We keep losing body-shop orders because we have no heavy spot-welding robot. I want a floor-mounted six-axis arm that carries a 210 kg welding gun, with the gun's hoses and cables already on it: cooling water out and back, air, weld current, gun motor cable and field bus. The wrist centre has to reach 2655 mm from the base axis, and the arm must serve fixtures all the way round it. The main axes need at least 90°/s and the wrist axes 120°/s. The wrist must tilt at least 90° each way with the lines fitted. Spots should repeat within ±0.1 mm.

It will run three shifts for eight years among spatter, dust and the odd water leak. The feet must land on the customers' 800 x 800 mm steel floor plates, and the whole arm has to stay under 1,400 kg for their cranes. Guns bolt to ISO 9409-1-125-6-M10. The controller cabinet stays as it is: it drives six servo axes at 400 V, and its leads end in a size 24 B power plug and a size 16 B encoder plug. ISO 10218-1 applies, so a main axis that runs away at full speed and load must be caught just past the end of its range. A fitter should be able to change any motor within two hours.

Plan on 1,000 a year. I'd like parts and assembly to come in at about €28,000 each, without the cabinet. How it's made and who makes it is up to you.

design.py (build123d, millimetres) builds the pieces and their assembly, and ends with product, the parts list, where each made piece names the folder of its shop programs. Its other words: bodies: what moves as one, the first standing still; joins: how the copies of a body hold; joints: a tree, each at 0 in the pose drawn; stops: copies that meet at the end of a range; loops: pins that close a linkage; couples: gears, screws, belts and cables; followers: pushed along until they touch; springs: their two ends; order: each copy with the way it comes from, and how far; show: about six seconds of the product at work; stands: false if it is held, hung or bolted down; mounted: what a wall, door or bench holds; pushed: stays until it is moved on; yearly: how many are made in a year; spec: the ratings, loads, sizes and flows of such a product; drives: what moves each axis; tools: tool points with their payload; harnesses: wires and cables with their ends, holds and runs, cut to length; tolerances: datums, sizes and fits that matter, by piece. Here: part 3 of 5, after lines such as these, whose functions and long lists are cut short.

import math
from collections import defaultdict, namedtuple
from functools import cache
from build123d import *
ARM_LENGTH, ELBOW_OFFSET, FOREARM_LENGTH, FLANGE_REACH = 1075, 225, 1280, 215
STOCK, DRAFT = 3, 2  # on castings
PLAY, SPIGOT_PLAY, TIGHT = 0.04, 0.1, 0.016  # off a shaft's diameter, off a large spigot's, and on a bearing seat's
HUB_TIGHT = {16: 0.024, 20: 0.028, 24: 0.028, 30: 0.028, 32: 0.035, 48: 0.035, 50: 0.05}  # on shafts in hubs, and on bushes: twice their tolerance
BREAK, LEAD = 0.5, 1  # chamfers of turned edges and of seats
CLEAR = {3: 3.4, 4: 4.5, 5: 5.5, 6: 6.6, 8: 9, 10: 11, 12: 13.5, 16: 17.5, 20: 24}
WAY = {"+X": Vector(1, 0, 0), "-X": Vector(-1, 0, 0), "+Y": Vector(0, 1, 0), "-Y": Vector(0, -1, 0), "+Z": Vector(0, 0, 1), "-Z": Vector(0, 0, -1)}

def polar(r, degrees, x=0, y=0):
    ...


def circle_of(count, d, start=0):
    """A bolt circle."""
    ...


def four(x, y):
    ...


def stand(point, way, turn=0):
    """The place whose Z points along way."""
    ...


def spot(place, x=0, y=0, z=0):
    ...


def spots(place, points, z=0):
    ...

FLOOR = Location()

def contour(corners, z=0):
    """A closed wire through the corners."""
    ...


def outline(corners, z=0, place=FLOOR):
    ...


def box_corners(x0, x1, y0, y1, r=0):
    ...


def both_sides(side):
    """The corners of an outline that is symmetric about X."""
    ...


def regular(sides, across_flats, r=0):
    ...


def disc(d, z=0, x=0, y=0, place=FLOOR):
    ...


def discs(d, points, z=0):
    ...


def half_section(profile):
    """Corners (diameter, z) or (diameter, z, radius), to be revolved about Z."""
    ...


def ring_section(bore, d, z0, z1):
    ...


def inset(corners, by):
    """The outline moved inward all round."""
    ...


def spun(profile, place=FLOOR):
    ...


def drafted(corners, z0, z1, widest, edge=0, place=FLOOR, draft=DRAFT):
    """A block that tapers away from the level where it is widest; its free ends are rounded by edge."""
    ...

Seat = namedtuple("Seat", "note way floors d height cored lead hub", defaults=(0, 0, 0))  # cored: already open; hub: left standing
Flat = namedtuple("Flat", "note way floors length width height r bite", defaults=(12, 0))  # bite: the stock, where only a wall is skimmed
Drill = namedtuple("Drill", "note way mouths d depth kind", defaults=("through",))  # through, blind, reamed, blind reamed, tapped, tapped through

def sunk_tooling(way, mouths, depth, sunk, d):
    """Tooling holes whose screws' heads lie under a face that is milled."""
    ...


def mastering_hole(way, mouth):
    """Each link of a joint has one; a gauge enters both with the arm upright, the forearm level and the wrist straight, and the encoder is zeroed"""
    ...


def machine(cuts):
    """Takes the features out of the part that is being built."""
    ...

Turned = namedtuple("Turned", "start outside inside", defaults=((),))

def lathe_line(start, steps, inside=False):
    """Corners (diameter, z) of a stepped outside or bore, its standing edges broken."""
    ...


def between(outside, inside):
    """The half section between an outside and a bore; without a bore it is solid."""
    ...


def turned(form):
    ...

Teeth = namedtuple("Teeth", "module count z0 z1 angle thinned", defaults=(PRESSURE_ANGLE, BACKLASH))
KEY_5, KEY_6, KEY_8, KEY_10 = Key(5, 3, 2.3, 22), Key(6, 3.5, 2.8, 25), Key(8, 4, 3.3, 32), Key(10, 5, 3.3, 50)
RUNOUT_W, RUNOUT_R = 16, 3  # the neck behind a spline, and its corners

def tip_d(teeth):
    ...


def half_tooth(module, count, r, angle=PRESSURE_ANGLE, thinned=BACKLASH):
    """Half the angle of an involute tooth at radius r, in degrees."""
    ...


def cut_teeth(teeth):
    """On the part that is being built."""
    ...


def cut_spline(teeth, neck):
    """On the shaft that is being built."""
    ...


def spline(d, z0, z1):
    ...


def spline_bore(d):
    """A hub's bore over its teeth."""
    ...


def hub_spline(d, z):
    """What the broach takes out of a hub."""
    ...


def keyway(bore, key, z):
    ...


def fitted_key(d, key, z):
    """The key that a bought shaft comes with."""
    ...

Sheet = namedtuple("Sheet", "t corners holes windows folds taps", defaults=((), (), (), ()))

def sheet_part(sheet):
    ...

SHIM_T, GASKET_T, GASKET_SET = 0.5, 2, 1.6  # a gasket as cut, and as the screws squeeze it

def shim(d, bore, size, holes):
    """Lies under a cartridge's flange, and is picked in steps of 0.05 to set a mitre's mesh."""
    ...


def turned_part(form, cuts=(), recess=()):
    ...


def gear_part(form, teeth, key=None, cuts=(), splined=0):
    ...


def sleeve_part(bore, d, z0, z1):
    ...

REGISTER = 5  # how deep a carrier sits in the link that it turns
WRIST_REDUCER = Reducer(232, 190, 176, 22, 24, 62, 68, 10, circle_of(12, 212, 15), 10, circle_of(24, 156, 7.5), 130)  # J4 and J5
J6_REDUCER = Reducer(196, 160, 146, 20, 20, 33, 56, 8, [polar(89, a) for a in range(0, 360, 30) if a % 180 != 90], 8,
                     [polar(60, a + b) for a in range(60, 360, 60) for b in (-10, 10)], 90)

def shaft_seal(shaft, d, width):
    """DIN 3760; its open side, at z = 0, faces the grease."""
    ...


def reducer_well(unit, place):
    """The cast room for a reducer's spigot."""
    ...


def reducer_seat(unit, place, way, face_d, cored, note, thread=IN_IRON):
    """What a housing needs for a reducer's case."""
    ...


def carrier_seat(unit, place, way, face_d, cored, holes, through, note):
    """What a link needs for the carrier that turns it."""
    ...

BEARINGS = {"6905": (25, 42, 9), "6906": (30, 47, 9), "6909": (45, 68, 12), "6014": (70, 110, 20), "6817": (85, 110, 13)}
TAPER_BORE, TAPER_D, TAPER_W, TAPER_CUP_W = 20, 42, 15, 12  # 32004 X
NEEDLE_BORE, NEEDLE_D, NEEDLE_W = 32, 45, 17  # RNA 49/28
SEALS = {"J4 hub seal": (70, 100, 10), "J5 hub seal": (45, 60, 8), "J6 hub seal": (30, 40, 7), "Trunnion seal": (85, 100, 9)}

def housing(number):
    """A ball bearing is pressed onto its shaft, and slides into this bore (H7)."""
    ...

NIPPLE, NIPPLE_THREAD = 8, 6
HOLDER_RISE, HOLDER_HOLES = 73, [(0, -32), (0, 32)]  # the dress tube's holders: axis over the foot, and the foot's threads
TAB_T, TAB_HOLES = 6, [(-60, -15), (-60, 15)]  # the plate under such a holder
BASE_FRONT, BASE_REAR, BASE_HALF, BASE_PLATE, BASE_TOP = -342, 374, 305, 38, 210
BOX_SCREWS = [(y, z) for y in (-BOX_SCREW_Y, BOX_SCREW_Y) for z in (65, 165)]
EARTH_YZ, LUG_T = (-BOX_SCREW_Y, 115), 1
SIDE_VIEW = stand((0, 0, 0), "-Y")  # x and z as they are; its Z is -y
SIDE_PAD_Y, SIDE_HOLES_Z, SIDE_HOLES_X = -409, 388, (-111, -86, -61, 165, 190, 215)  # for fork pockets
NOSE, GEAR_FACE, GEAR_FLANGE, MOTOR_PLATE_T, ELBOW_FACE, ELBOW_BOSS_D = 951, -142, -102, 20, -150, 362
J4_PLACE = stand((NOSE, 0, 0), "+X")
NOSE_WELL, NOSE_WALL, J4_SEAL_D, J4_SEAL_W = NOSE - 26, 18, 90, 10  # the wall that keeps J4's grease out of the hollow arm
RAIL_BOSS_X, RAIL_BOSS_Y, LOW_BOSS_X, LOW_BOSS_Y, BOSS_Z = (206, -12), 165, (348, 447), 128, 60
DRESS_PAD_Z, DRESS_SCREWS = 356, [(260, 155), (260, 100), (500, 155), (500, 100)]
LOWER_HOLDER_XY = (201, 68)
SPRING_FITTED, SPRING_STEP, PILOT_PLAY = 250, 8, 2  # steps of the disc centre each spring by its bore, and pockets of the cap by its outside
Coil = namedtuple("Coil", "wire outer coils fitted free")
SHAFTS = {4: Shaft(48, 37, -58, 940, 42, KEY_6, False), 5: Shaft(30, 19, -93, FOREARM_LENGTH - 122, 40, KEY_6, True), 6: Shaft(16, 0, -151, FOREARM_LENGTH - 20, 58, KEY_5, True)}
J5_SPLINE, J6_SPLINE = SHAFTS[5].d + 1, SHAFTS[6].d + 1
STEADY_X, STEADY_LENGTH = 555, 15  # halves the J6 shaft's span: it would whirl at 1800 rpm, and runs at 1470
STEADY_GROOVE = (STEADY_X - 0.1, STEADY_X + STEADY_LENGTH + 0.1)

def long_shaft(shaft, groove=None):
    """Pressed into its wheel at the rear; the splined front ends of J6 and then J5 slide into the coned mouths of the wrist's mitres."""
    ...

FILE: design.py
def make_j6_shaft():
    return long_shaft(SHAFTS[6], STEADY_GROOVE)


def make_j4_seal():
    return shaft_seal(WRIST_REDUCER.bore, J4_SEAL_D, J4_SEAL_W)


def make_steady_bush():
    """A split guide ring, sprung into the J6 shaft's groove. The J5 tube is honed for it, and drawn as it comes"""
    with BuildPart() as part:
        revolve(turned(Turned(0, [(SHAFTS[5].bore - 0.2, STEADY_LENGTH)])), Axis.Z)
        extrude([disc(SHAFTS[6].d), outline(box_corners(0, SHAFTS[5].bore, -0.5, 0.5))], STEADY_LENGTH, mode=Mode.SUBTRACT)
    return part.part


def make_j4_sun():
    mouth, floor = SHAFTS[4].end - 38 - NOSE, SHAFTS[4].end + 2 - NOSE
    with BuildPart() as part:
        revolve(turned(Turned(mouth, [(WRIST_REDUCER.bore - 0.1, 54)], [(SHAFTS[4].d, floor), (40, 54)])), Axis.Z)
        extrude(keyway(SHAFTS[4].d, KEY_6, mouth), floor - mouth, mode=Mode.SUBTRACT)
    return part.part


# ================================================================ wrist (in the frame WRIST)
# ---------------------------------------------------------------- mitre gears; the apex is the origin, and the hub lies toward -Z
Mitre = namedtuple("Mitre", "module count face back")
LARGE_MITRE, SMALL_MITRE = Mitre(3, 25, 14, -43), Mitre(2.5, 18, 9, -27)
MITRE_ADDENDUM, MITRE_DEDENDUM = 0.9, 1.25
CROSS_X, CROSS_D, CROSS_END = 105, TAPER_BORE, -98
LOWER_CUP, UPPER_CUP = -58, -46  # the backs of a cross shaft's two tapered roller bearings, whose load centres lie 33 apart
CROSS_FOOT, CROSS_HEAD = LOWER_CUP - TAPER_W, UPPER_CUP + TAPER_W
CUP_SEATS = [(TAPER_D - TIGHT, LOWER_CUP), (36, UPPER_CUP), (TAPER_D - TIGHT, CROSS_HEAD)]
J5_STUB = 20
J5_BEARINGS = (-150, -84)  # where the two 6909 of the J5 pinion begin
J6_BALLS, J6_SPACER, J6_NEEDLES = -66, -57, -48  # the same on a J6 mitre: needles bear the tooth load, a 6905 the thrust
# hub: the steps up to the back of the teeth; bore: the steps from the hub's end, the last running out at the front
MitreGear = namedtuple("MitreGear", "teeth start hub bore key splined", defaults=(None, 0))
J5_MITRE_PINION = MitreGear(LARGE_MITRE, -160, [(45 + TIGHT, -72), (51, -64), (56, -43)],
                            [(spline_bore(J5_SPLINE), -120, -6), (32, -71), (37, J6_BALLS), (housing("6905"), J6_NEEDLES), (NEEDLE_D - TIGHT, None)], splined=J5_SPLINE)
J5_MITRE_WHEEL = MitreGear(LARGE_MITRE, -56, [(40, -43)], [(J5_STUB, None)], KEY_6)
J6_MITRE = MitreGear(SMALL_MITRE, -68, [(25 + TIGHT, J6_SPACER), (30, J6_NEEDLES - 1), (NEEDLE_BORE - PLAY / 2, -27)], [(spline_bore(J6_SPLINE), None, -5)], splined=J6_SPLINE)
MITRE_SPACER = Turned(J6_SPACER, [(41.8, J6_NEEDLES - 0.15)], [(37, J6_NEEDLES - 0.15)])
CROSS_WASHER_D, CROSS_WASHER_T, CROSS_WASHER_SEAT = 28, 5, CROSS_END + 2.5
CROSS_RUNOUT = (CROSS_FOOT - 12, CROSS_FOOT - 3)  # room for a gear shaper; behind it, the gear is centred on the ground journal
CROSS_SPLINE = spline(CROSS_D, CROSS_WASHER_SEAT + 0.5, CROSS_RUNOUT[0] + RUNOUT_R)
CROSS_SHAFT = MitreGear(SMALL_MITRE, CROSS_SPLINE.z0, [(CROSS_D - PLAY / 4, UPPER_CUP), (CROSS_D + 0.75 * TIGHT, CROSS_HEAD), (27, -27)], [])
CROSS_SPLINE_Z = (CROSS_SPLINE.z0 + CROSS_SPLINE.z1) / 2
CROSS_SHAFT_CUTS = [Drill("end screw", "-Z", [(0, 0, CROSS_SHAFT.start)], 5, 13, "tapped")]
CROSS_TEETH = Teeth(2.5, 42, CROSS_END, -85)
CROSS_GEAR = Turned(CROSS_END, [(tip_d(CROSS_TEETH), CROSS_TEETH.z1), (31, CROSS_FOOT)], [(CROSS_WASHER_D + 0.5, CROSS_WASHER_SEAT), (spline_bore(CROSS_D), CROSS_SPLINE.z1), (CROSS_D, CROSS_FOOT)])
CROSS_SPACER = Turned(LOWER_CUP, [(26, UPPER_CUP)], [(CROSS_D + 0.2, UPPER_CUP)])  # its length sets the bearings' preload
CROSS_WASHER = Turned(0, [(CROSS_WASHER_D, CROSS_WASHER_T)])  # hardened; 10 kN of its screw bend it with 600 MPa
CROSS_WASHER_CUTS = [Drill("screw hole", "+Z", [(0, 0, CROSS_WASHER_T)], CLEAR[5], CROSS_WASHER_T)]


def cone_point(teeth, height, across=0, scale=1):
    """A point of the back cone, so many modules over the pitch circle, scaled toward the apex."""
    r, rise = teeth.module * teeth.count / 2, height * teeth.module / math.sqrt(2)
    return Vector(r + rise, across, rise - r) * scale


def toe(teeth):
    """The teeth's size at their inner end, against the outer."""
    return 1 - teeth.face / cone_point(teeth, 0).length


def mitre_span(teeth):
    """A gap runs out at both ends."""
    return toe(teeth) - 0.14, 1.15


def mitre_flank(teeth):
    """Root, pitch point and tip of one side of a gap, as (height in modules, half width), by Tredgold's equivalent spur gear."""
    count = teeth.count * math.sqrt(2)
    pitch_r = teeth.module * count / 2
    upper = [polar(r, 180 / count - half_tooth(teeth.module, count, r)) for r in (pitch_r, pitch_r + 1.2 * teeth.module)]
    return [(-MITRE_DEDENDUM, 0.52 * teeth.module), *(((x - pitch_r) / teeth.module, y) for x, y in upper)]


def mitre_gap(teeth):
    sections = []
    for scale in mitre_span(teeth):
        left, right = ([cone_point(teeth, h, side * w, scale) for h, w in mitre_flank(teeth)] for side in (-1, 1))
        sections.append(Wire([Edge.make_three_point_arc(*left), Edge.make_line(left[2], right[2]), Edge.make_three_point_arc(*right[::-1]), Edge.make_line(right[0], left[0])]))
    return Solid.make_loft(sections, ruled=True)


def mitre_lines(gear):
    teeth = gear.teeth
    heel, tip, root = (cone_point(teeth, h, 0, s) for h, s in ((MITRE_ADDENDUM, 1), (MITRE_ADDENDUM, toe(teeth)), (-MITRE_DEDENDUM - 0.2, toe(teeth))))
    outside = lathe_line(gear.start, gear.hub + [(2 * heel.X, heel.Z)])[:-2] + [(2 * heel.X, heel.Z), (2 * tip.X, tip.Z)]
    if not gear.bore:
        return outside, []
    bore = lathe_line(gear.start, [(d, root.Z if z is None else z, *lead) for d, z, *lead in gear.bore], inside=True)
    return outside, bore + [(2 * root.X, root.Z), (2 * tip.X - 1, tip.Z)]


def mitre_part(gear):
    count = gear.teeth.count
    with BuildPart() as part:
        revolve(between(*mitre_lines(gear)), Axis.Z)
        with PolarLocations(0, count, 180 / count):
            add(mitre_gap(gear.teeth), mode=Mode.SUBTRACT)
        if gear.key:
            extrude(keyway(gear.bore[0][0], gear.key, gear.start), -gear.start, mode=Mode.SUBTRACT)
        if gear.splined:
            extrude(hub_spline(gear.splined, gear.start), -gear.start, dir=WAY["+Z"], mode=Mode.SUBTRACT)
    return part.part


def make_j5_mitre_pinion():
    return mitre_part(J5_MITRE_PINION)


def make_j5_mitre_wheel():
    return mitre_part(J5_MITRE_WHEEL)


def make_j6_mitre():
    return mitre_part(J6_MITRE)


def make_cross_shaft():
    with BuildPart() as part:
        add(mitre_part(CROSS_SHAFT))
        cut_spline(CROSS_SPLINE, CROSS_RUNOUT)
        machine(CROSS_SHAFT_CUTS)
    return part.part


def make_cross_gear():
    return gear_part(CROSS_GEAR, CROSS_TEETH, splined=CROSS_D)


def make_cross_spacer():
    return turned_part(CROSS_SPACER)


def make_mitre_spacer():
    return turned_part(MITRE_SPACER)


def make_cross_washer():
    return turned_part(CROSS_WASHER, CROSS_WASHER_CUTS)


# ---------------------------------------------------------------- wrist body
WRIST_J4 = Pos(-FOREARM_LENGTH, 0, 0) * J4_PLACE
BODY_FACE = spot(WRIST_J4, z=WRIST_REDUCER.height).X
BODY_FLANGE_D, BODY_FLANGE, NECK_D, DRUM_D, DRUM_END, BODY_DISC_D, BODY_DISC = 208, -236, 100, 112, -54, 192, 40
J5_PLACE = stand((0, 0, 120), "-Z")
J4_CARRIER_SCREWS = WRIST_REDUCER.out_holes[::2]
J5_CARRIER_SCREWS = WRIST_REDUCER.out_holes[4:9] + WRIST_REDUCER.out_holes[15:20]
NECK_BORE, NECK_SEAT, NECK_HOLES = 82, BODY_FACE + 16, circle_of(4, 102, 45)
NECK_CARTRIDGE = Turned(NECK_SEAT - SHIM_T - 7, [(118, NECK_SEAT - SHIM_T), (NECK_BORE - PLAY, -70)],
                        [(70, J5_BEARINGS[0] - 2), (housing("6909"), J5_BEARINGS[0] + BEARINGS["6909"][2]), (61, J5_BEARINGS[1]), (housing("6909"), -70)])
NECK_CARTRIDGE_CUTS = [Drill("flange screws", "-Z", spots(FLOOR, NECK_HOLES, NECK_CARTRIDGE.start), CLEAR[6], 7)]
NECK_SHIM = shim(118, NECK_BORE, 6, NECK_HOLES)
# The trunnion carries the fork's second arm on its outside and the first cross shaft inside, so that no payload goes through that shaft
DRUM_FLOOR, CROSS_BORE, TRUNNION_HOLES, TRUNNION_D, TRUNNION_BEARING, TRUNNION_SCREWS = -43, 50, circle_of(8, 62), BEARINGS["6817"][0], -82, -78
TRUNNION = Turned(TRUNNION_BEARING - 2, [(90, TRUNNION_BEARING), (TRUNNION_D + TIGHT, -69), (TRUNNION_D - PLAY, DRUM_END - SHIM_T, 3), (CROSS_BORE - PLAY / 2, CROSS_HEAD)],
                  [(73, TRUNNION_SCREWS), *CUP_SEATS])
TRUNNION_CUTS = [Drill("screws", "-Z", spots(FLOOR, TRUNNION_HOLES, TRUNNION_SCREWS), CLEAR[5], DRUM_END - SHIM_T - TRUNNION_SCREWS)]
CROSS_SHIM = shim(74, CROSS_BORE, 5, TRUNNION_HOLES)
BODY_WAYS = [stand((BODY_FACE + 8, 0, -BODY_FLANGE_D / 2), "-Z"), stand((0, -DRUM_D / 2, -20), "-Y")]  # the outlets of J4's and J5's grease
BODY_HOLES = [Drill("grease plug", "-Z", [spot(BODY_WAYS[0])], NIPPLE, 12, "tapped"), Drill("grease way", "-Z", [spot(BODY_WAYS[0])], 5, 44),
              Drill("grease way", "-Y", [spot(BODY_WAYS[1])], NIPPLE, 15, "tapped through"),
              mastering_hole("+Y", (BODY_FLANGE - 14, BODY_FLANGE_D / 2, 0)), mastering_hole("+Y", (0, BODY_DISC_D / 2, BODY_DISC + 9))]
BODY_CUTS = [
    *carrier_seat(WRIST_REDUCER, WRIST_J4, "-X", BODY_FLANGE_D + 6, 60, J4_CARRIER_SCREWS, BODY_FLANGE - BODY_FACE + 4, "J4"),
    Seat("cartridge flange room", "-X", [(NECK_SEAT, 0, 0)], 122, NECK_SEAT - BODY_FACE, 60),
    Seat("neck bore", "-X", [(-20, 0, 0)], NECK_BORE, -20 - NECK_SEAT, 70, LEAD),
    Drill("cartridge screws", "-X", [(NECK_SEAT, y, z) for y, z in NECK_HOLES], 6, 11, "tapped"),
    Seat("screw face", "+X", [(BODY_FLANGE, 0, 0)], BODY_FLANGE_D + 4, 6, hub=136),
    *carrier_seat(WRIST_REDUCER, J5_PLACE, "+Z", BODY_DISC_D + 6, 60, J5_CARRIER_SCREWS, 22, "J5"),
    Seat("gear room", "+Z", [(0, 0, -38)], 86, 96, 76),
    Seat("gear room floor", "+Z", [(0, 0, DRUM_FLOOR)], 86, 5),
    Seat("drum end", "-Z", [(0, 0, DRUM_END)], DRUM_D + 4, STOCK + 3),
    Seat("trunnion bore", "-Z", [(0, 0, DRUM_FLOOR + 1)], CROSS_BORE, DRUM_FLOOR + 1 - DRUM_END, 0, BREAK),
    Drill("trunnion screws", "-Z", spots(FLOOR, TRUNNION_HOLES, DRUM_END), 5, DRUM_FLOOR - DRUM_END, "tapped through"),
    Seat("spot faces", "-Z", spots(FLOOR, J5_CARRIER_SCREWS, BODY_DISC), 18, 8)]


@cache
def wrist_body_skin():
    rim, disc_top = BODY_FACE - REGISTER - 2, spot(J5_PLACE, z=WRIST_REDUCER.height - REGISTER - 2).Z
    with BuildPart() as part:
        revolve(half_section([(0, DRUM_END - STOCK), (DRUM_D, DRUM_END - STOCK, 8), (DRUM_D, BODY_DISC - 2, 6), (BODY_DISC_D, BODY_DISC - 2, 4), (BODY_DISC_D, disc_top), (0, disc_top)]), Axis.Z)
        add(spun([(0, rim), (BODY_FLANGE_D, rim), (BODY_FLANGE_D, BODY_FLANGE + 2, 5), (NECK_D + 22, BODY_FLANGE + 2, 6), (NECK_D, BODY_FLANGE + 45, 60), (NECK_D, -10), (0, -10)],
                 stand((0, 0, 0), "+X")))
    return part.part


def wrist_body_room():
    """An L-shaped core through the neck and the drum."""
    neck = spun([(0, -332), (NECK_BORE - 6, -330), (NECK_BORE - 6, -10), (0, -10)], stand((0, 0, 0), "+X"))
    return neck.fuse(spun([(0, -40), (80, -40), (80, 120), (0, 122)]))


def make_wrist_body():
    with BuildPart() as part:
        add(wrist_body_skin())
        add(wrist_body_room(), mode=Mode.SUBTRACT)
        machine(BODY_CUTS + BODY_HOLES)
    return part.part


def make_neck_cartridge():
    return turned_part(NECK_CARTRIDGE, NECK_CARTRIDGE_CUTS)


def make_neck_shim():
    return sheet_part(NECK_SHIM)


def make_wrist_trunnion():
    return turned_part(TRUNNION, TRUNNION_CUTS)


def make_cross_shim():
    return sheet_part(CROSS_SHIM)


# ---------------------------------------------------------------- fork
FORK_FACE, FORK_D, RING_D, RING_IN, GEAR_ARM_IN, GEAR_ARM_OUT = 166, 198, 244, 65, -69, -101
RING_OUT = spot(J5_PLACE, z=WRIST_REDUCER.flange_t).Z
J6_PLACE = stand((FORK_FACE, 0, 0), "+X")
GEAR_ARM = both_sides([(-72, 62, 56), (94, 76, 150), (FORK_FACE - 1, 60, 14)])
RING_ARM = both_sides([(10, 112, 4), (58, 104, 80), (104, 82, 70), (132, 79, 30), (160, 60, 10)])
RING_ROOT, RING_ROOT_HALF = [(102, 70), (136, 70), (146, 58), (146, 42), (126, 42)], 76  # a gusset between the ring's arm and the drum, as (x, z)
GEAR_COVER_SCREWS = [(x, side * y) for x, y in ((-50, 40), (CROSS_X / 2, 60), (154, 45)) for side in (-1, 1)]
COVER_WAYS = [(CROSS_X / 2, -30), (CROSS_X / 2, 30)]  # the outlets of the cross gears' grease
# The gear cover is a crowned die casting. Rows (height over the joint, inset from the arm's outline)
GEAR_COVER_H, GEAR_COVER_RIM, GEAR_COVER_HOLLOW, DIE_STOCK = 16, 5, 9, 1.5
GEAR_COVER_CROWN = [(-DIE_STOCK, 0), (4, 0.6), (9, 3.5), (12.5, 10), (15, 20), (GEAR_COVER_H, 28)]
GEAR_COVER_CUTS = [Flat("joint face", "-Z", [(46, 0, 0)], 250, 164, DIE_STOCK + 0.5),
                   Seat("counterbores", "+Z", spots(FLOOR, GEAR_COVER_SCREWS, GEAR_COVER_RIM), 10, GEAR_COVER_H - GEAR_COVER_RIM),
                   Drill("screw holes", "-Z", spots(FLOOR, GEAR_COVER_SCREWS), CLEAR[5], GEAR_COVER_RIM),
                   Drill("grease ways", "+Z", spots(FLOOR, COVER_WAYS, GEAR_COVER_H), NIPPLE, GEAR_COVER_H - GEAR_COVER_HOLLOW, "tapped through")]
ARM_BOSS_D, ARM_BOSS_TOP, TRUNNION_SEAL = 128, DRUM_END - 2, -68.5
CROSS_SEAT, CROSS_FLANGE_D, CROSS_HOLES = -71.5, 65, circle_of(4, 58, 45)  # the flange's room stops short of the J6 reducer's
CROSS_CARTRIDGE = Turned(CROSS_SEAT - SHIM_T - 5, [(CROSS_FLANGE_D, CROSS_SEAT - SHIM_T), (CROSS_BORE - PLAY, CROSS_HEAD)], CUP_SEATS)
CROSS_CARTRIDGE_CUTS = [Drill("flange screws", "-Z", spots(FLOOR, CROSS_HOLES, CROSS_CARTRIDGE.start), CLEAR[4], 5)]
CARTRIDGE_SHIM = shim(CROSS_FLANGE_D, CROSS_BORE, 4, CROSS_HOLES)
MITRE_FLANGE, MITRE_FLANGE_D, MITRE_HOLES = 29, 80, circle_of(4, 68, 45)  # from the last mitres' apex
MITRE_SEAT = CROSS_X + MITRE_FLANGE - SHIM_T
MITRE_CARTRIDGE = Turned(MITRE_FLANGE, [(MITRE_FLANGE_D - PLAY, MITRE_FLANGE + 5), (54, -J6_MITRE.start)],
                         [(NEEDLE_D - 2 * TIGHT, -J6_NEEDLES), (housing("6905"), -J6_BALLS), (37, -J6_MITRE.start)])
MITRE_CARTRIDGE_CUTS = [Drill("flange screws", "-Z", spots(FLOOR, MITRE_HOLES, MITRE_FLANGE), CLEAR[4], 5)]
MITRE_SHIM = shim(MITRE_FLANGE_D - 1, 53, 4, MITRE_HOLES)
MITRE_WAYS = {way: stand(Vector(CROSS_X, 0, -16) + WAY[way] * 36.5, way) for way in ("-Y", "+Y")}  # the last mitres' room; its grease passes on to the cross gears
FORK_HOLES = [*(Drill("grease way", way, [spot(place)], NIPPLE, 12, "tapped through") for way, place in MITRE_WAYS.items()),
              mastering_hole("+Y", (0, RING_D / 2, RING_OUT - 14)), mastering_hole("+Z", (FORK_FACE - 12, 0, FORK_D / 2))]
FORK_WAYS = [stand((122.8, *polar(50, a)), "-X") for a in (-30, 30, 150, 210)]
FORK_TOOLING = [*sunk_tooling("+Z", spots(FLOOR, [polar(107, a) for a in (60, 180, 300)], RING_OUT + STOCK), RING_OUT - RING_IN + STOCK, 12, 18),
                Drill("grease ways", "-X", [spot(place) for place in FORK_WAYS], NIPPLE, 20, "tapped through")]
FORK_CUTS = [
    *reducer_seat(J6_REDUCER, J6_PLACE, "+X", FORK_D + 2, 146, "J6"),
    Seat("cartridge seat", "+X", [(MITRE_SEAT, 0, 0)], MITRE_FLANGE_D, 8 + SHIM_T, 0, BREAK),
    Seat("mitre room", "+X", [(CROSS_X + 8, 0, 0)], 53, MITRE_SEAT - CROSS_X - 8),
    Drill("cartridge screws", "+X", [(MITRE_SEAT, y, z) for y, z in MITRE_HOLES], 4, 9, "tapped"),
    Flat("ring face", "+Z", [(0, 0, RING_OUT)], RING_D + 8, RING_D + 8, STOCK + 1, RING_D / 2),
    Seat("J5 case bore", "+Z", [(0, 0, RING_IN - 1)], WRIST_REDUCER.body_d, RING_OUT - RING_IN + 1, 176, LEAD),
    Drill("J5 case screws", "+Z", spots(J5_PLACE, WRIST_REDUCER.holes, WRIST_REDUCER.flange_t), 10, 20, "tapped"),
    Flat("cover face", "-Z", [(CROSS_X / 2, 0, GEAR_ARM_OUT)], 260, 164, STOCK + 1),
    Seat("gear rooms", "-Z", [(0, 0, TRUNNION_BEARING), (CROSS_X, 0, TRUNNION_BEARING)], 114, TRUNNION_BEARING - GEAR_ARM_OUT),
    Seat("bearing seat", "-Z", [(0, 0, TRUNNION_SEAL)], housing("6817"), TRUNNION_SEAL - TRUNNION_BEARING, 80, BREAK),
    Seat("seal seat", "-Z", [(0, 0, TRUNNION_SEAL + SEALS["Trunnion seal"][2])], *SEALS["Trunnion seal"][1:], 80, BREAK),
    Seat("trunnion passage", "-Z", [(0, 0, ARM_BOSS_TOP + 1)], TRUNNION_D + 5, 5, 80),
    Seat("cartridge flange room", "-Z", [(CROSS_X, 0, CROSS_SEAT)], CROSS_FLANGE_D + 1, CROSS_SEAT - TRUNNION_BEARING),
    Seat("cartridge bore", "-Z", [(CROSS_X, 0, 6)], CROSS_BORE, 6 - CROSS_SEAT, 0, BREAK),
    Drill("cartridge screws", "-Z", spots(Pos(CROSS_X, 0, 0), CROSS_HOLES, CROSS_SEAT), 4, 9, "tapped"),
    Drill("cover screws", "-Z", spots(FLOOR, GEAR_COVER_SCREWS, GEAR_ARM_OUT), 5, 11, "tapped")]
COVER_RIM, COVER_ROOF, COVER_TOP = 20, WRIST_REDUCER.spigot + 2, 34
COVER_D = 238
J5_COVER_CUTS = [Flat("joint face", "-Z", [(0, 0, 0)], COVER_D + 6, COVER_D + 6, DIE_STOCK + 0.5),
                 Seat("reducer's seat", "-Z", [(0, 0, COVER_ROOF)], WRIST_REDUCER.body_d, COVER_ROOF, WRIST_REDUCER.body_d - 4 * DIE_STOCK, LEAD),
                 Seat("thrust face", "-Z", [(0, 0, COVER_ROOF)], WRIST_REDUCER.body_d - 20, DIE_STOCK + 0.5),
                 Seat("counterbores", "+Z", spots(FLOOR, WRIST_REDUCER.holes, COVER_RIM), 17, 12),
                 Drill("case screws", "+Z", spots(FLOOR, WRIST_REDUCER.holes, COVER_RIM), CLEAR[10], COVER_RIM),
                 Drill("grease way", "+Z", [(0, 0, COVER_TOP)], NIPPLE, COVER_TOP - COVER_ROOF, "tapped through")]
# ISO 9409-1-125-6-M10: 160 h8 outside, 80 H7 recess, a 10 H7 dowel hole on the bolt circle
FLANGE_BACK = FORK_FACE + J6_REDUCER.height
FLANGE_T, FLANGE_D, FLANGE_RECESS, ISO_CIRCLE = FLANGE_REACH - FLANGE_BACK, 160, 80, 125
ISO_HOLES = circle_of(6, ISO_CIRCLE, 30)
FLANGE_FLOOR = FLANGE_T - 8  # unbroken, as it closes J6's grease room
TOOL_FLANGE = (lathe_line(-4, [(J6_REDUCER.bore - PLAY, 0), (FLANGE_D - PLAY, FLANGE_T)]),
               [(0, -4), (0, FLANGE_FLOOR), (FLANGE_RECESS, FLANGE_FLOOR), (FLANGE_RECESS, FLANGE_T - BREAK), (FLANGE_RECESS + 2 * BREAK, FLANGE_T)])
TOOL_FLANGE_CUTS = [Seat("counterbores", "+Z", spots(FLOOR, J6_REDUCER.out_holes, FLANGE_T - 9), 14, 9),
                    Drill("carrier screws", "+Z", spots(FLOOR, J6_REDUCER.out_holes, FLANGE_T - 9), CLEAR[8], FLANGE_T - 9),
                    Drill("tool screws", "+Z", spots(FLOOR, ISO_HOLES, FLANGE_T), 10, FLANGE_T, "tapped through"),
                    Drill("dowel hole", "+Z", [(ISO_CIRCLE / 2, 0, FLANGE_T)], 10, FLANGE_T, "reamed"),
                    mastering_hole("+Y", (0, FLANGE_D / 2, FLANGE_T / 2))]


@cache
def fork_skin():
    face = FORK_FACE + STOCK
    with BuildPart() as part:
        add(spun([(0, 103), (66, 103, 6), (80, 122, 8), (172, 130, 6), (FORK_D, 141, 8), (FORK_D, face), (0, face)], stand((0, 0, 0), "+X")))
        add(spun([(0, GEAR_ARM_IN - 4), (90, GEAR_ARM_IN - 4), (88, -58, 4), (74, -52, 6), (70, 22, 16), (0, 22)], Pos(CROSS_X, 0, 0)))
        add(drafted(GEAR_ARM, GEAR_ARM_OUT - STOCK, GEAR_ARM_IN, GEAR_ARM_OUT - STOCK, 9, draft=1))
        add(spun([(0, GEAR_ARM_IN - 8), (ARM_BOSS_D, GEAR_ARM_IN - 8), (ARM_BOSS_D - 4, ARM_BOSS_TOP, 5), (0, ARM_BOSS_TOP)]))
        add(drafted(RING_ARM, RING_IN + 2, RING_OUT - 4, 78, 3))
        add(drafted(RING_ROOT, -RING_ROOT_HALF, RING_ROOT_HALF, 0, 4, SIDE_VIEW, 1))
        revolve(half_section([(0, RING_IN), (RING_D - 2, RING_IN, 8), (RING_D, RING_OUT + STOCK), (0, RING_OUT + STOCK)]), Axis.Z)
    return part.part


@cache
def fork_bores():
    """Three cores with their prints: the ring's, the J6 reducer's, and one for the gear rooms, the trunnion and the cross cartridge."""
    d, well = WRIST_REDUCER.body_d - 2 * STOCK, J6_REDUCER.body_d - 2 * STOCK
    ring = spun([(0, RING_IN - 1), (d, RING_IN - 1), (d, RING_OUT + 80), (0, RING_OUT + 84)])
    j6 = reducer_well(J6_REDUCER, J6_PLACE).fuse(spun([(0, 10), (well, 10), (well, 80), (0, 84)], J6_PLACE))
    floor = TRUNNION_BEARING - STOCK
    rooms = [spun([(0, GEAR_ARM_OUT - 74), (106, GEAR_ARM_OUT - 70), (106, floor), (bore + 1, floor), (bore, top), (0, top)], Pos(x, 0, 0))
             for x, bore, top in ((0, TRUNNION_D - 2, ARM_BOSS_TOP + 12), (CROSS_X, CROSS_BORE - 2 * STOCK, 3))]
    return [ring, j6, rooms[0].fuse(rooms[1])]


def make_wrist_fork():
    with BuildPart() as part:
        add(fork_skin())
        add(fork_bores(), mode=Mode.SUBTRACT)
        machine(FORK_TOOLING + FORK_CUTS + FORK_HOLES)
    return part.part


def gear_cover_skin():
    return Solid.make_loft([contour([(x, y, max(r, 14)) for x, y, r in inset(GEAR_ARM, by)], z) for z, by in GEAR_COVER_CROWN])


def gear_cover_room():
    """Over the cross gears' screws."""
    return drafted(box_corners(-50, 144, -44, 44, 36), -DIE_STOCK - 1, GEAR_COVER_HOLLOW, -DIE_STOCK - 1, 5, draft=12)


def make_gear_cover():
    with BuildPart() as part:
        add(gear_cover_skin())
        add(gear_cover_room(), mode=Mode.SUBTRACT)
        machine(GEAR_COVER_CUTS)
    return part.part


def make_cross_cartridge():
    return turned_part(CROSS_CARTRIDGE, CROSS_CARTRIDGE_CUTS)


def make_cartridge_shim():
    return sheet_part(CARTRIDGE_SHIM)


def make_mitre_cartridge():
    return turned_part(MITRE_CARTRIDGE, MITRE_CARTRIDGE_CUTS)


def make_mitre_shim():
    return sheet_part(MITRE_SHIM)


def j5_cover_skin():
    return spun([(0, -DIE_STOCK), (COVER_D + 0.5, -DIE_STOCK), (COVER_D - 1, 24, 4), (226, 30, 6), (120, COVER_TOP), (0, COVER_TOP)])


def j5_cover_room():
    bore, roof = WRIST_REDUCER.body_d - 2 * DIE_STOCK, COVER_ROOF - DIE_STOCK
    return spun([(0, -DIE_STOCK - 1), (bore, -DIE_STOCK - 1), (bore - 2, roof, 3), (0, roof)])


def make_j5_cover():
    with BuildPart() as part:
        add(j5_cover_skin())
        add(j5_cover_room(), mode=Mode.SUBTRACT)
        machine(J5_COVER_CUTS)
    return part.part


def make_tool_flange():
    with BuildPart() as part:
        revolve(between(*TOOL_FLANGE), Axis.Z)
        machine(TOOL_FLANGE_CUTS)
    return part.part


J5_INPUT_REAR = -18


def make_j5_input():
    shoulder = spot(J5_PLACE).Z + J5_MITRE_WHEEL.start
    with BuildPart() as part:
        revolve(turned(Turned(J5_INPUT_REAR, [(WRIST_REDUCER.bore - 0.1, shoulder - 4), (30, shoulder), (J5_STUB + HUB_TIGHT[J5_STUB], shoulder + 25)])), Axis.Z)
        extrude(fitted_key(J5_STUB, KEY_6, shoulder + 2), 20)
    return part.part


def make_j5_thrust_bearing():
    """Leads the mitre wheel's thrust into the cover."""
    return sleeve_part(40, WRIST_REDUCER.bore - 1, -COVER_ROOF, J5_INPUT_REAR - PLAY)


def make_j6_input():
    shoulder = CROSS_X - J6_MITRE.start + 1 - FORK_FACE
    with BuildPart() as part:
        revolve(turned(Turned(shoulder - 46, [(J6_SPLINE, shoulder), (J6_REDUCER.bore - 0.1, 26)])), Axis.Z)
        cut_teeth(spline(J6_SPLINE, shoulder - 46, shoulder))
    return part.part


# ================================================================ connector box
BOX_BOTTOM, BOX_TOP, BOX_DEPTH, BOX_ROOF, BOX_SLOPE, BOX_T = 5, 250, 105, 82, 60, 3
BOX_REAR = BASE_REAR + BOX_DEPTH
BOX_EAVE = BOX_TOP - (BOX_DEPTH - BOX_ROOF) * math.tan(math.radians(BOX_SLOPE))
BOARD_SIZE, BOARD_T, BOARD_HOLES, BOARD_LIFT = (96, 150), 1.6, four(42, 69), 9
BOARD = stand((BASE_REAR + BOX_T + BOARD_LIFT, -234, 111), "+X")
PANEL_PITCH, PANEL_Z, PANEL_H, PANEL_SCREWS, PANEL_T, FRAME_T = 150, 108, 192, four(60, 88), 4, 6
PANEL_WINDOW = box_corners(-66, 66, -79, 79, 8)
PANELS = {name: stand((BOX_REAR + FRAME_T + GASKET_SET, (k - 1.5) * PANEL_PITCH, PANEL_Z), "+X") for k, name in enumerate(("Blank panel", "Socket panel", "Media panel", "Battery panel"))}


def on_box_wall(y, z, r=0):
    return (BOX_DEPTH + z - BOX_BOTTOM, -y) + ((r,) if r else ())


WET_BAY = (0, PANEL_PITCH)  # two partitions keep the water fittings from sockets, board and cells
DRAINS = [(x, -y) for x in (20, BOX_DEPTH - 25) for y in (WET_BAY[0] + 20, WET_BAY[1] - 20)]
SHELL_FOLDS = [(BOX_DEPTH, 90), (on_box_wall(0, BOX_TOP)[0], 90), (on_box_wall(0, BOX_TOP)[0] + BOX_ROOF, BOX_SLOPE)]

BOX_SHELL = Sheet(BOX_T, box_corners(0, SHELL_FOLDS[2][0] + (BOX_DEPTH - BOX_ROOF) / math.cos(math.radians(BOX_SLOPE)), -BASE_HALF, BASE_HALF),
                  [(CLEAR[8], [on_box_wall(*p) for p in BOX_SCREWS]), (CLEAR[6], [on_box_wall(*EARTH_YZ)]), (10, DRAINS)],
                  [[on_box_wall(*c) for c in box_corners(-136, 136, 30, 205, 25)]], SHELL_FOLDS,
                  [(3, [on_box_wall(p.Y, p.Z) for p in spots(BOARD, BOARD_HOLES)])])
BOX_INSIDE = inset([(BASE_REAR, BOX_BOTTOM, 2.5 * BOX_T), (BOX_REAR + BOX_T, BOX_BOTTOM), (BOX_REAR + BOX_T, BOX_EAVE - BOX_T * math.tan(math.radians(BOX_SLOPE))),
                    (BASE_REAR + BOX_ROOF, BOX_TOP, 2.5 * BOX_T), (BASE_REAR, BOX_TOP, 2.5 * BOX_T)], BOX_T)
BOX_END_HOLES, LEAD_HOLE, LEAD_HOLE_D = [(425, 84), (425, 144)], (420, 222), 12
BOX_END = Sheet(8, BOX_INSIDE, taps=[(8, BOX_END_HOLES)])
BOX_SIDE_PLATE = Sheet(4, box_corners(397, 453, 62, 166, 5), [(CLEAR[8], BOX_END_HOLES)])
BOX_PARTITION = Sheet(BOX_T, BOX_INSIDE, [(LEAD_HOLE_D, [LEAD_HOLE])])
BOX_FRAME = Sheet(FRAME_T, box_corners(-BASE_HALF, BASE_HALF, BOX_BOTTOM, round(BOX_EAVE) + 2, 2),
                  windows=[[(spot(place).Y + y, PANEL_Z + z, r) for y, z, r in PANEL_WINDOW] for place in PANELS.values()],
                  taps=[(6, [(p.Y, p.Z) for place in PANELS.values() for p in spots(place, PANEL_SCREWS)])])
BLANK_PANEL = Sheet(PANEL_T, box_corners(1 - PANEL_PITCH / 2, PANEL_PITCH / 2 - 1, -PANEL_H / 2, PANEL_H / 2, 3), [(CLEAR[6], PANEL_SCREWS)])
PANEL_GASKET = BLANK_PANEL._replace(t=GASKET_T, windows=[PANEL_WINDOW])
Socket = namedtuple("Socket", "row half holes")  # half: of the insert's length
SOCKETS = {"Panel socket": Socket(-38, 55, four(65, 16)), "Encoder socket": Socket(38, 42, four(51.5, 16))}  # Han 24 B and 16 B bulkhead housings
SOCKET_BACK = -24
SOCKET_PANEL = BLANK_PANEL._replace(windows=[box_corners(-s.half - 1, s.half + 1, s.row - 18, s.row + 18, 2) for s in SOCKETS.values()],
                                    taps=[(4, [(x, y + s.row) for s in SOCKETS.values() for x, y in s.holes])])
Supply = namedtuple("Supply", "coupling kind d at_base at_arm")  # the dress pack's lines, and their places in the two coupling plates; at the base, water lies lowest
DRESS_LINES = {"return": Supply("Hose coupling", "red PU hose 16x11", 16, (-42, -46), (192, 52)),
               "water": Supply("Hose coupling", "green PU hose 16x11", 16, (0, -46), (156, 94)),
               "air": Supply("Hose coupling", "blue PU hose 16x11", 16, (42, -46), (118, 52)),
               "gun": Supply("Gun coupling", "orange 6x2.5 robot cable", 12, (-20, 38), (82, 94)),
               "bus": Supply("Cable coupling", "yellow 8x0.5 screened robot cable", 9, (20, 38), (46, 52)),
               "weld": Supply("Weld coupling", "25 mm2 flex", None, (0, -4), (-4, 84))}  # three single cores
COUPLINGS = {"Hose coupling": (20, 27, 36), "Gun coupling": (25, 30, 24), "Cable coupling": (16, 20, 24), "Weld coupling": (32, 41, 56)}  # thread, across flats, length each side
PANEL_EARTH = (-50, 64)  # on bare metal, inside
MEDIA_PANEL = BLANK_PANEL._replace(holes=BLANK_PANEL.holes + [(COUPLINGS[line.coupling][0] + 0.5, [line.at_base]) for line in DRESS_LINES.values()], taps=[(8, [PANEL_EARTH])])
CELL_D, CELL_LENGTH, CELLS, BATTERY_HALF, BATTERY_BACK, BATTERY_HOLES = 33, 61, four(18, 18), 38, -36, four(30, 47)  # four IEC LR20 cells
BATTERY_MOUTH, CAP_SCREWS = BATTERY_BACK + CELL_LENGTH + 3, [(0, -31), (0, 31)]
BATTERY_PANEL = BLANK_PANEL._replace(windows=[box_corners(-BATTERY_HALF - 1, BATTERY_HALF + 1, -BATTERY_HALF - 1, BATTERY_HALF + 1, 4)], taps=[(4, BATTERY_HOLES)])


def make_box_shell():
    return sheet_part(BOX_SHELL)


def make_box_end():
    return sheet_part(BOX_END)


def make_box_side_plate():
    return sheet_part(BOX_SIDE_PLATE)


def make_box_partition():
    return sheet_part(BOX_PARTITION)


def make_lead_grommet():
    with BuildPart() as part:
        revolve(turned(Turned(-3, [(LEAD_HOLE_D + 2, 0, -2), (LEAD_HOLE_D, BOX_T), (LEAD_HOLE_D + 4, BOX_T + 3)], [(5, BOX_T + 3)])), Axis.Z)
    return part.part


def make_panel_gasket():
    return sheet_part(PANEL_GASKET)


def make_box_frame():
    return sheet_part(BOX_FRAME)


def make_blank_panel():
    return sheet_part(BLANK_PANEL)


def make_socket_panel():
    return sheet_part(SOCKET_PANEL)


def make_media_panel():
    return sheet_part(MEDIA_PANEL)


def make_battery_panel():
    return sheet_part(BATTERY_PANEL)


def make_encoder_board():
    with BuildPart() as part:
        with BuildSketch():
            Rectangle(*BOARD_SIZE)
            with Locations(*BOARD_HOLES):
                Circle(1.6, mode=Mode.SUBTRACT)
        extrude(amount=BOARD_T)
    return part.part


def panel_socket(socket):
    half = socket.half
    with BuildPart() as part:
        extrude(outline(box_corners(-half - 15, half + 15, -22, 22, 5)), 4)
        extrude(outline(box_corners(-half - 4.5, half + 4.5, -21.5, 21.5, 5)), 28)
        extrude([outline(box_corners(x - 6, x + 6, -27, 27, 2), 12) for x in (12 - half, half - 12)], 22)  # locking levers
        extrude(outline(box_corners(-half, half, -17, 17, 3), 14), 22, mode=Mode.SUBTRACT)
        extrude(outline(box_corners(-half, half, -17, 17, 3)), SOCKET_BACK)
        extrude(discs(CLEAR[4], socket.holes), 4, mode=Mode.SUBTRACT)
    return part.part


def make_battery_case():
    with BuildPart() as part:
        extrude(outline(box_corners(-BATTERY_HALF, BATTERY_HALF, -BATTERY_HALF, BATTERY_HALF, 12), BATTERY_BACK), CELL_LENGTH + 3)
        extrude(outline(box_corners(-44, 44, -54, 54, 8)), 4)
        extrude(discs(CELL_D + 1.5, CELLS, BATTERY_BACK + 3), CELL_LENGTH, mode=Mode.SUBTRACT)
        extrude(discs(CLEAR[4], BATTERY_HOLES), 4, mode=Mode.SUBTRACT)
        extrude(discs(4, CAP_SCREWS, BATTERY_MOUTH), -12, mode=Mode.SUBTRACT)
    return part.part


def make_battery_cap():
    with BuildPart() as part:
        extrude(outline(box_corners(-BATTERY_HALF, BATTERY_HALF, -BATTERY_HALF, BATTERY_HALF, 12), BATTERY_MOUTH), 8)
        fillet(part.faces().sort_by(Axis.Z)[-1].edges(), 3)
        extrude(discs(CLEAR[4], CAP_SCREWS, BATTERY_MOUTH), 8, mode=Mode.SUBTRACT)
    return part.part


def make_cell():
    return turned_part(Turned(0, [(CELL_D, CELL_LENGTH - 2), (9, CELL_LENGTH)]))


NUT_H, COUPLING_THREAD, HOSE_PASSAGE = 7, 16, 8
SOCKET_MOUTHS = {"Gun coupling": (19, 12), "Cable coupling": (12, 9)}  # bore and depth at each end: M23 x 1 lies outside, M12 x 1 (IEC 61076-2-101) inside


def coupling(name):
    """A bulkhead coupling; its collar bears on z = 0."""
    thread, flats, length = COUPLINGS[name]
    sleeve = [] if name in SOCKET_MOUTHS else [(thread - 2, 14), (flats - 2, length - 6)]
    with BuildPart() as part:
        revolve(turned(Turned(-length, [(thread - 2, -COUPLING_THREAD), (thread, 0), *sleeve, (thread - 2, length)])), Axis.Z)
        extrude(outline(regular(6, flats)), 8)
        if name == "Hose coupling":
            extrude(disc(HOSE_PASSAGE), length, both=True, mode=Mode.SUBTRACT)
        if name in SOCKET_MOUTHS:
            bore, deep = SOCKET_MOUTHS[name]
            revolve([ring_section(bore - 3.5, bore, z, z + deep) for z in (-length, length - deep)], Axis.Z, mode=Mode.SUBTRACT)  # round the contact insert
    return part.part


def bulkhead_nut(name):
    thread, flats, _ = COUPLINGS[name]
    with BuildPart() as part:
        extrude(outline(regular(6, flats)), NUT_H)
        extrude(disc(thread), NUT_H, mode=Mode.SUBTRACT)
    return part.part


# ================================================================ dress pack
LOWER_TUBE_D, TUBE_D = 64, 56  # the upper tube is one size slimmer, so that it bears a full turn round the wrist
SLEEVE_D, HOLDER_D, HOLDER_W, HOLDER_THREAD = 78, 104, 36, 16
HOLDER_TAB = Sheet(TAB_T, [(-76, -27, 8), (-32, -27, 8), (-20, -45, 6), (20, -45, 6), (20, 45, 6), (-20, 45, 6), (-32, 27, 8), (-76, 27, 8)], [(CLEAR[8], TAB_HOLES + HOLDER_HOLES)])
COUPLING_X = 572  # where the plate on the lower arm turns up
PLATE_EARTH = (400, 80)
LOWER_TAB = stand((*LOWER_HOLDER_XY, DRESS_PAD_Z), "+Z", 180)
COUPLING_PLATE = Sheet(TAB_T, [(178, 20, 6), (240, 20, 6), (280, 66, 10), (450, 66, 10), (500, -36, 10), (COUPLING_X + 120, -36, 10), (COUPLING_X + 120, 216, 10), (520, 216, 10),
                               (480, 178, 10), (178, 178, 6)],
                       [(CLEAR[8], DRESS_SCREWS + [(p.X, p.Y) for p in spots(LOWER_TAB, HOLDER_HOLES)]),
                        *((COUPLINGS[line.coupling][0] + 0.5, [(COUPLING_X + line.at_arm[1], line.at_arm[0])]) for line in DRESS_LINES.values())],
                       folds=[(COUPLING_X, 90)], taps=[(8, [PLATE_EARTH])])
GUIDE_RISE, GUIDE_HOLES = 54, [(0, -16), (0, 16)]
GUIDE = stand((222, -458, 440), "+Z", 12)
GUIDE_BRACKET = Sheet(TAB_T, box_corners(366, spot(GUIDE).Z + 90, -249, -177, 5),
                      [(CLEAR[12], [(SIDE_HOLES_Z, -x) for x in SIDE_HOLES_X[-2:]]), (CLEAR[6], [(p.Z + SIDE_PAD_Y - p.Y, -p.X) for p in spots(GUIDE, GUIDE_HOLES)])],
                      folds=[(spot(GUIDE).Z, 90)])
RAIL_SIDE, RAIL_REAR, RAIL_FRONT, RAIL_UNDER = 45, -339, 564, 217  # 45 x 45 profile with slots of 10
SLOT_W, SLOT_LIP = 10, 6
RAIL_SLOT = [(RAIL_SIDE / 2, SLOT_W / 2), (RAIL_SIDE / 2 - SLOT_LIP, SLOT_W / 2), (RAIL_SIDE / 2 - SLOT_LIP, 10), (13.5, 10), (9, 5.5)]
RAIL_SIDE_LINE = [(RAIL_SIDE / 2, 2 - RAIL_SIDE / 2), *((x, -y) for x, y in RAIL_SLOT), *RAIL_SLOT[::-1], (RAIL_SIDE / 2, RAIL_SIDE / 2 - 2)]
RAIL_SECTION = [(c * x - s * y, s * x + c * y) for c, s in ((1, 0), (0, 1), (-1, 0), (0, -1)) for x, y in RAIL_SIDE_LINE]
RAIL_CUTS = [Drill("end cap screw", "-Z", [(0, 0, RAIL_REAR)], 8, 24, "tapped")]
RAIL_CAP = Turned(0, [(54, 22)], [(CLEAR[8], 10), (15, 22)])
STEP_T, STEP_WEB, STEP_HOLE = 5, 36, 26
STEP_TOP = STEP_WEB + RAIL_UNDER - STEP_T - RAIL_BOSS_Y
RAIL_BRACKET = Sheet(STEP_T, box_corners(-18, STEP_TOP + 44, -BOSS_Z - 15, BOSS_Z + 15, 8), [(CLEAR[10], [(0, -BOSS_Z), (0, BOSS_Z)]), (CLEAR[8], [(STEP_TOP + STEP_HOLE, 0)])],
                     folds=[(STEP_WEB, 90), (STEP_TOP, -90)])
RETRACTOR_ENDS, SLED_NUTS = (222, 589), (300, 520)
SLED = Sheet(6, box_corners(196, 614, -46, 46, 8), [(CLEAR[8], [(x, 0) for x in SLED_NUTS] + [(x, y) for x in RETRACTOR_ENDS for _, y in HOLDER_HOLES])])
SLED_TOP = RAIL_UNDER + RAIL_SIDE + SLED.t
SHELL_D, SHELL_WALL, END_FLANGE, END_SPIGOT, END_FLOOR = 128, 4, 8, 5, 7
SHELL_PLAY = 1.2  # in the raw tube's bore
SHELL_LENGTH = RETRACTOR_ENDS[1] - RETRACTOR_ENDS[0] - HOLDER_W - 2 * END_FLANGE
# The shell is two like halves of an extrusion, whose lips are milled down to one lug above and one below.
SHELL_LIP_T, SHELL_LIP_H, SHELL_LUG_L, SHELL_RIDGE = 7, 8, 16, 0.5
SHELL_SCREW = stand(((SHELL_D + SHELL_LIP_H) / 2, SHELL_LIP_T, SHELL_LENGTH / 2), "+Y")
SHELL_CUTS = [Flat("lips", "-Y", [(side * (SHELL_D / 2 + SHELL_RIDGE + 8), SHELL_LIP_T + 0.5, SHELL_LENGTH / 2 + end * (SHELL_LUG_L / 2 + SHELL_LENGTH / 4)) for side in (-1, 1) for end in (-1, 1)],
                   16, SHELL_LENGTH / 2, SHELL_LIP_T + 0.5, 6),
              Drill("screw hole", "+Y", [spot(SHELL_SCREW)], CLEAR[3], SHELL_LIP_T),
              Drill("thread", "-Y", [(-spot(SHELL_SCREW).X, 0, SHELL_LENGTH / 2)], 3, SHELL_LIP_T, "tapped through")]
SEAT_T, RETRACTOR_STROKE, GRIP_LENGTH, GRIP_COLLAR, GRIP_COLLAR_D, GRIP_D, GRIP_BARB = 6, 215, 90, 25, 70, 64, 5
SPRING_FLOOR = SHELL_LENGTH + END_FLANGE - END_FLOOR
RETRACTOR_SPRING = Coil(6, 102, 8, SPRING_FLOOR - END_SPIGOT - SEAT_T, 340)  # 65 to 470 N, shot-peened
# The seat's nose and a pocket of the front end centre the spring, and the stroke ends where the nose meets that pocket's floor
SEAT_NOSE_D, END_POCKET_D = RETRACTOR_SPRING.outer - 2 * RETRACTOR_SPRING.wire - PILOT_PLAY, RETRACTOR_SPRING.outer + 2 * PILOT_PLAY
RETRACTOR_END = Turned(-END_FLANGE, [(SHELL_D, 0), (SHELL_D - 2 * SHELL_WALL - SHELL_PLAY, END_SPIGOT)], [(SLEEVE_D + 0.2, END_FLOOR - END_FLANGE), (END_POCKET_D, END_SPIGOT)])
SEAT_LENGTH = SPRING_FLOOR - END_SPIGOT - RETRACTOR_STROKE
SPRING_SEAT = Turned(0, [(SHELL_D - 2 * SHELL_WALL - SHELL_PLAY, SEAT_T), (SEAT_NOSE_D, SEAT_LENGTH)],
                     [(GRIP_COLLAR_D, GRIP_COLLAR), (GRIP_D, GRIP_LENGTH - GRIP_BARB), (GRIP_D + 3, SEAT_LENGTH)])
# The adapter's collar carries the mast, and its nose repeats ISO 9409-1-125-6-M10 for the gun, turned clear of its own sunk screws.
ADAPTER_T, TOOL_FACE, ADAPTER_SCREWS, TOOL_TURN = 25, 42, 31, 15
MAST_HOLES = four(*polar(88, 15))
ADAPTER = Turned(-6, [(FLANGE_RECESS - PLAY, 0), (192, ADAPTER_T), (FLANGE_D - PLAY, TOOL_FACE)], [(66, TOOL_FACE - 8), (FLANGE_RECESS, TOOL_FACE)])
TOOL_PATTERN = stand((0, 0, TOOL_FACE), "+Z", TOOL_TURN)
ADAPTER_TOOLING = [Drill("mast screws", "+Z", spots(FLOOR, MAST_HOLES, ADAPTER_T), 8, ADAPTER_T, "tapped through")]
ADAPTER_CUTS = [Drill("flange's dowel", "-Z", [(ISO_CIRCLE / 2, 0, 0)], 10.1, 17, "blind reamed"),
                Seat("counterbores", "+Z", spots(FLOOR, ISO_HOLES, ADAPTER_SCREWS), 17, TOOL_FACE - ADAPTER_SCREWS),
                Drill("flange screws", "+Z", spots(FLOOR, ISO_HOLES, ADAPTER_SCREWS), CLEAR[10], ADAPTER_SCREWS),
                Drill("tool screws", "+Z", spots(TOOL_PATTERN, ISO_HOLES), 10, 20, "tapped"),
                Drill("tool's dowel", "+Z", [spot(TOOL_PATTERN, ISO_CIRCLE / 2)], 10, 12, "blind reamed")]
# The mast's plate has a backing block on each of its two lugs. On either, four screws draw two jaws shut round the post, which sets the holder's height and heading.
JAW_L, JAW_W, JAW_T, JAW_GAP, JAW_HOLES, BACK_T, MAST_POST_D = 72, 76, 25, 2, four(22, 26), 32, 30
MAST_SEATS, MAST_TOP, MAST_TILT, MAST_FOOT = (140, -184), 200, 9, 102
MAST_SIDE = [(MAST_SEATS[1] - JAW_L / 2, JAW_W / 2, 10), (-104, JAW_W / 2, 30), (-62, 94, 45), (62, 94, 45), (104, JAW_W / 2, 30), (MAST_SEATS[0] + JAW_L / 2, JAW_W / 2, 10)]
HOSE_MAST = Sheet(10, both_sides(MAST_SIDE), [(FLANGE_D + 0.5, [(0, 0)]), (CLEAR[8], MAST_HOLES + [(seat + x, y) for seat in MAST_SEATS for x, y in JAW_HOLES])])
MAST_POST_Z = HOSE_MAST.t + JAW_T + JAW_GAP / 2
JAW_CUTS = [Drill("clamp screws", "-Z", spots(FLOOR, JAW_HOLES, -JAW_T - JAW_GAP / 2), CLEAR[8], JAW_T)]
BACK_SECTION = [(-JAW_W / 2, 0, 2), (-JAW_W / 2, -BACK_T, 24), (JAW_W / 2, -BACK_T, 24), (JAW_W / 2, 0, 2)]
BACK_CUTS = [Drill("clamp screws", "+Z", spots(FLOOR, JAW_HOLES), 8, 20, "tapped")]
TIE_Y, TIE_TURN, COIL_BUNDLE = -82, -25, 36  # the coiled lines are tied to an ear of the shelf
MAST_SHELF = Sheet(TAB_T, box_corners(-22, 22, TIE_Y - 22, 45, 8), [(CLEAR[8], HOLDER_HOLES), (8, [polar(10, TIE_TURN + side, 0, TIE_Y) for side in (-90, 90)])])
SHELF_SEAT = Pos(0, 0, MAST_TOP - TAB_T) * Rot(0, MAST_TILT, 0)  # on the post, whose X points back along the tube


def make_tube_holder():
    """A hinged ring with a latch; the tube runs along X."""
    along = stand((0, 0, HOLDER_RISE), "+X")
    with BuildPart() as part:
        add(spun([(SLEEVE_D, -HOLDER_W / 2), (HOLDER_D, -HOLDER_W / 2, 5), (HOLDER_D, HOLDER_W / 2, 5), (SLEEVE_D, HOLDER_W / 2)], along))
        extrude(outline(box_corners(-16, 16, -43, 43, 6)), 48)
        extrude(outline(box_corners(-14, 14, 44, 60, 5), -11, along), 22)  # latch
        extrude([disc(14, -13, side * 50, -22, along) for side in (-1, 1)], 26)  # hinges
        extrude(disc(SLEEVE_D, -HOLDER_W, place=along), 2 * HOLDER_W, mode=Mode.SUBTRACT)
        extrude(discs(8, HOLDER_HOLES), HOLDER_THREAD, mode=Mode.SUBTRACT)
    return part.part


def make_trumpet(tube_d=LOWER_TUBE_D):
    """Flares toward +Z. Its two halves and the ribs that grip the tube's corrugations are drawn as one plain bore"""
    bore = tube_d + 1
    with BuildPart() as part:
        revolve(half_section([(bore, -34), (SLEEVE_D, -34, 2), (SLEEVE_D, HOLDER_W / 2), (86, HOLDER_W / 2), (86, 28), (80, 30), (82, 58, 20), (98, 72, 2), (96, 77, 2), (74, 62, 20), (bore, 24)]), Axis.Z)
    return part.part


def make_wrist_trumpet():
    """Its long bell keeps the tube from kinking as the wrist turns. Its halves and ribs are drawn as one plain bore"""
    bore = TUBE_D + 1
    with BuildPart() as part:
        revolve(half_section([(bore, -28), (SLEEVE_D, -28, 2), (SLEEVE_D, HOLDER_W / 2), (100, HOLDER_W / 2, 2), (100, 32, 2), (90, 36), (92, 80, 100), (132, 118, 2), (126, 122, 2),
                              (bore, 62, 110)]), Axis.Z)
    return part.part


def make_grip_ring():
    """Two half shells in the tube's corrugations, which the spring seat's bore keeps shut; drawn as one plain ring"""
    end = GRIP_LENGTH / 2
    collar, barb = GRIP_COLLAR - end, end - GRIP_BARB + 0.2
    with BuildPart() as part:
        revolve(half_section([(TUBE_D + 1, -end), (GRIP_COLLAR_D - 0.3, -end), (GRIP_COLLAR_D - 0.3, collar), (GRIP_D - 0.3, collar), (GRIP_D - 0.3, barb),
                              (GRIP_D + 1.2, barb), (GRIP_D + 1.2, barb + 1), (GRIP_D - 1, end), (TUBE_D + 1, end)]), Axis.Z)
    return part.part


def make_sliding_sleeve():
    """The tube slides through it."""
    bore = SLEEVE_D - 4
    with BuildPart() as part:
        revolve(half_section([(bore + 2, -24), (SLEEVE_D, -24), (SLEEVE_D, HOLDER_W / 2), (88, HOLDER_W / 2), (88, 44, 10), (102, 62, 2), (99, 66, 1), (80, 46, 20), (bore, 16), (bore, -8)]), Axis.Z)
    return part.part


# The soft protector rings snap into each other, ball in socket, and the first into the retractor's outlet. The tube slides through them
LINK_D, LINK_BORE, LINK_PITCH, LINK_BALL, LINK_PLAY, LINK_LIP = 88, TUBE_D + 1, 40, 79, 0.2, 8
OUTLET_MOUTH = Pos(0, 0, 44) * Rot(10, 10, 0) * Pos(0, 0, 18)  # the socket's centre, turned toward the loop
LINK_HEADINGS = [(22, 19), (32, 32), (33, 42), (31, 49), (33, 55)]  # degrees down, and to the robot's left


def on_sphere(d, centre, z0, z1):
    """Corners of a half section that follow a sphere from z0 to z1."""
    a, b = (math.asin(2 * (z - centre) / d) for z in (z0, z1))
    r, z = polar(d / 2 / math.cos((b - a) / 2), math.degrees(a + b) / 2, 0, centre)
    return [(d * math.cos(a), z0), (2 * r, z, d / 2), (d * math.cos(b), z1)]


def ring_socket(centre):
    """From the outside, over the lip, down to the floor."""
    return [(LINK_D, centre + 3, 6), (LINK_D - 5, centre + LINK_LIP + 1, 1), (LINK_BALL + 0.5, centre + LINK_LIP + 1), *on_sphere(LINK_BALL + LINK_PLAY, centre, centre + LINK_LIP, centre - 17)]


def ring_part(front):
    """Its ball is centred on z = 0."""
    waist = LINK_PITCH / 2
    with BuildPart() as part:
        revolve(half_section([(LINK_BORE + 8, -6), *on_sphere(LINK_BALL, 0, -6, waist), (LINK_D, waist + 3, 5), *front, (LINK_BORE, waist - 6, 20)]), Axis.Z)
        add([drafted(box_corners(-7, 7, y - 4, y + 4, 2), waist + 7, LINK_PITCH + 2, waist + 7) for y in (-LINK_D / 2, LINK_D / 2)])  # the catches of its two halves
    return part.part


def make_protector_ring():
    return ring_part([*ring_socket(LINK_PITCH), (LINK_BORE, LINK_PITCH - 17, 1)])


def make_end_ring():
    end = LINK_PITCH + LINK_LIP
    return ring_part([(LINK_D, end, 6), (LINK_BORE, end, 3)])


def make_outlet_sleeve():
    bore = TUBE_D + 14
    with BuildPart() as part:
        revolve(half_section([(0, -24), (SLEEVE_D, -24), (SLEEVE_D, HOLDER_W / 2), (86, HOLDER_W / 2), (86, 25, 2), (76, 28), (76, 35), (0, 35)]), Axis.Z)
        add(spun([(0, -38), (72, -38), (LINK_D + 10, -16, 24), *ring_socket(0), (0, -17)], OUTLET_MOUTH))
        revolve(half_section([(0, -24), (bore + 4, -24), (bore, -8), (bore, 42, 20), (bore + 6, 56), (0, 56)]), Axis.Z, mode=Mode.SUBTRACT)
    return part.part
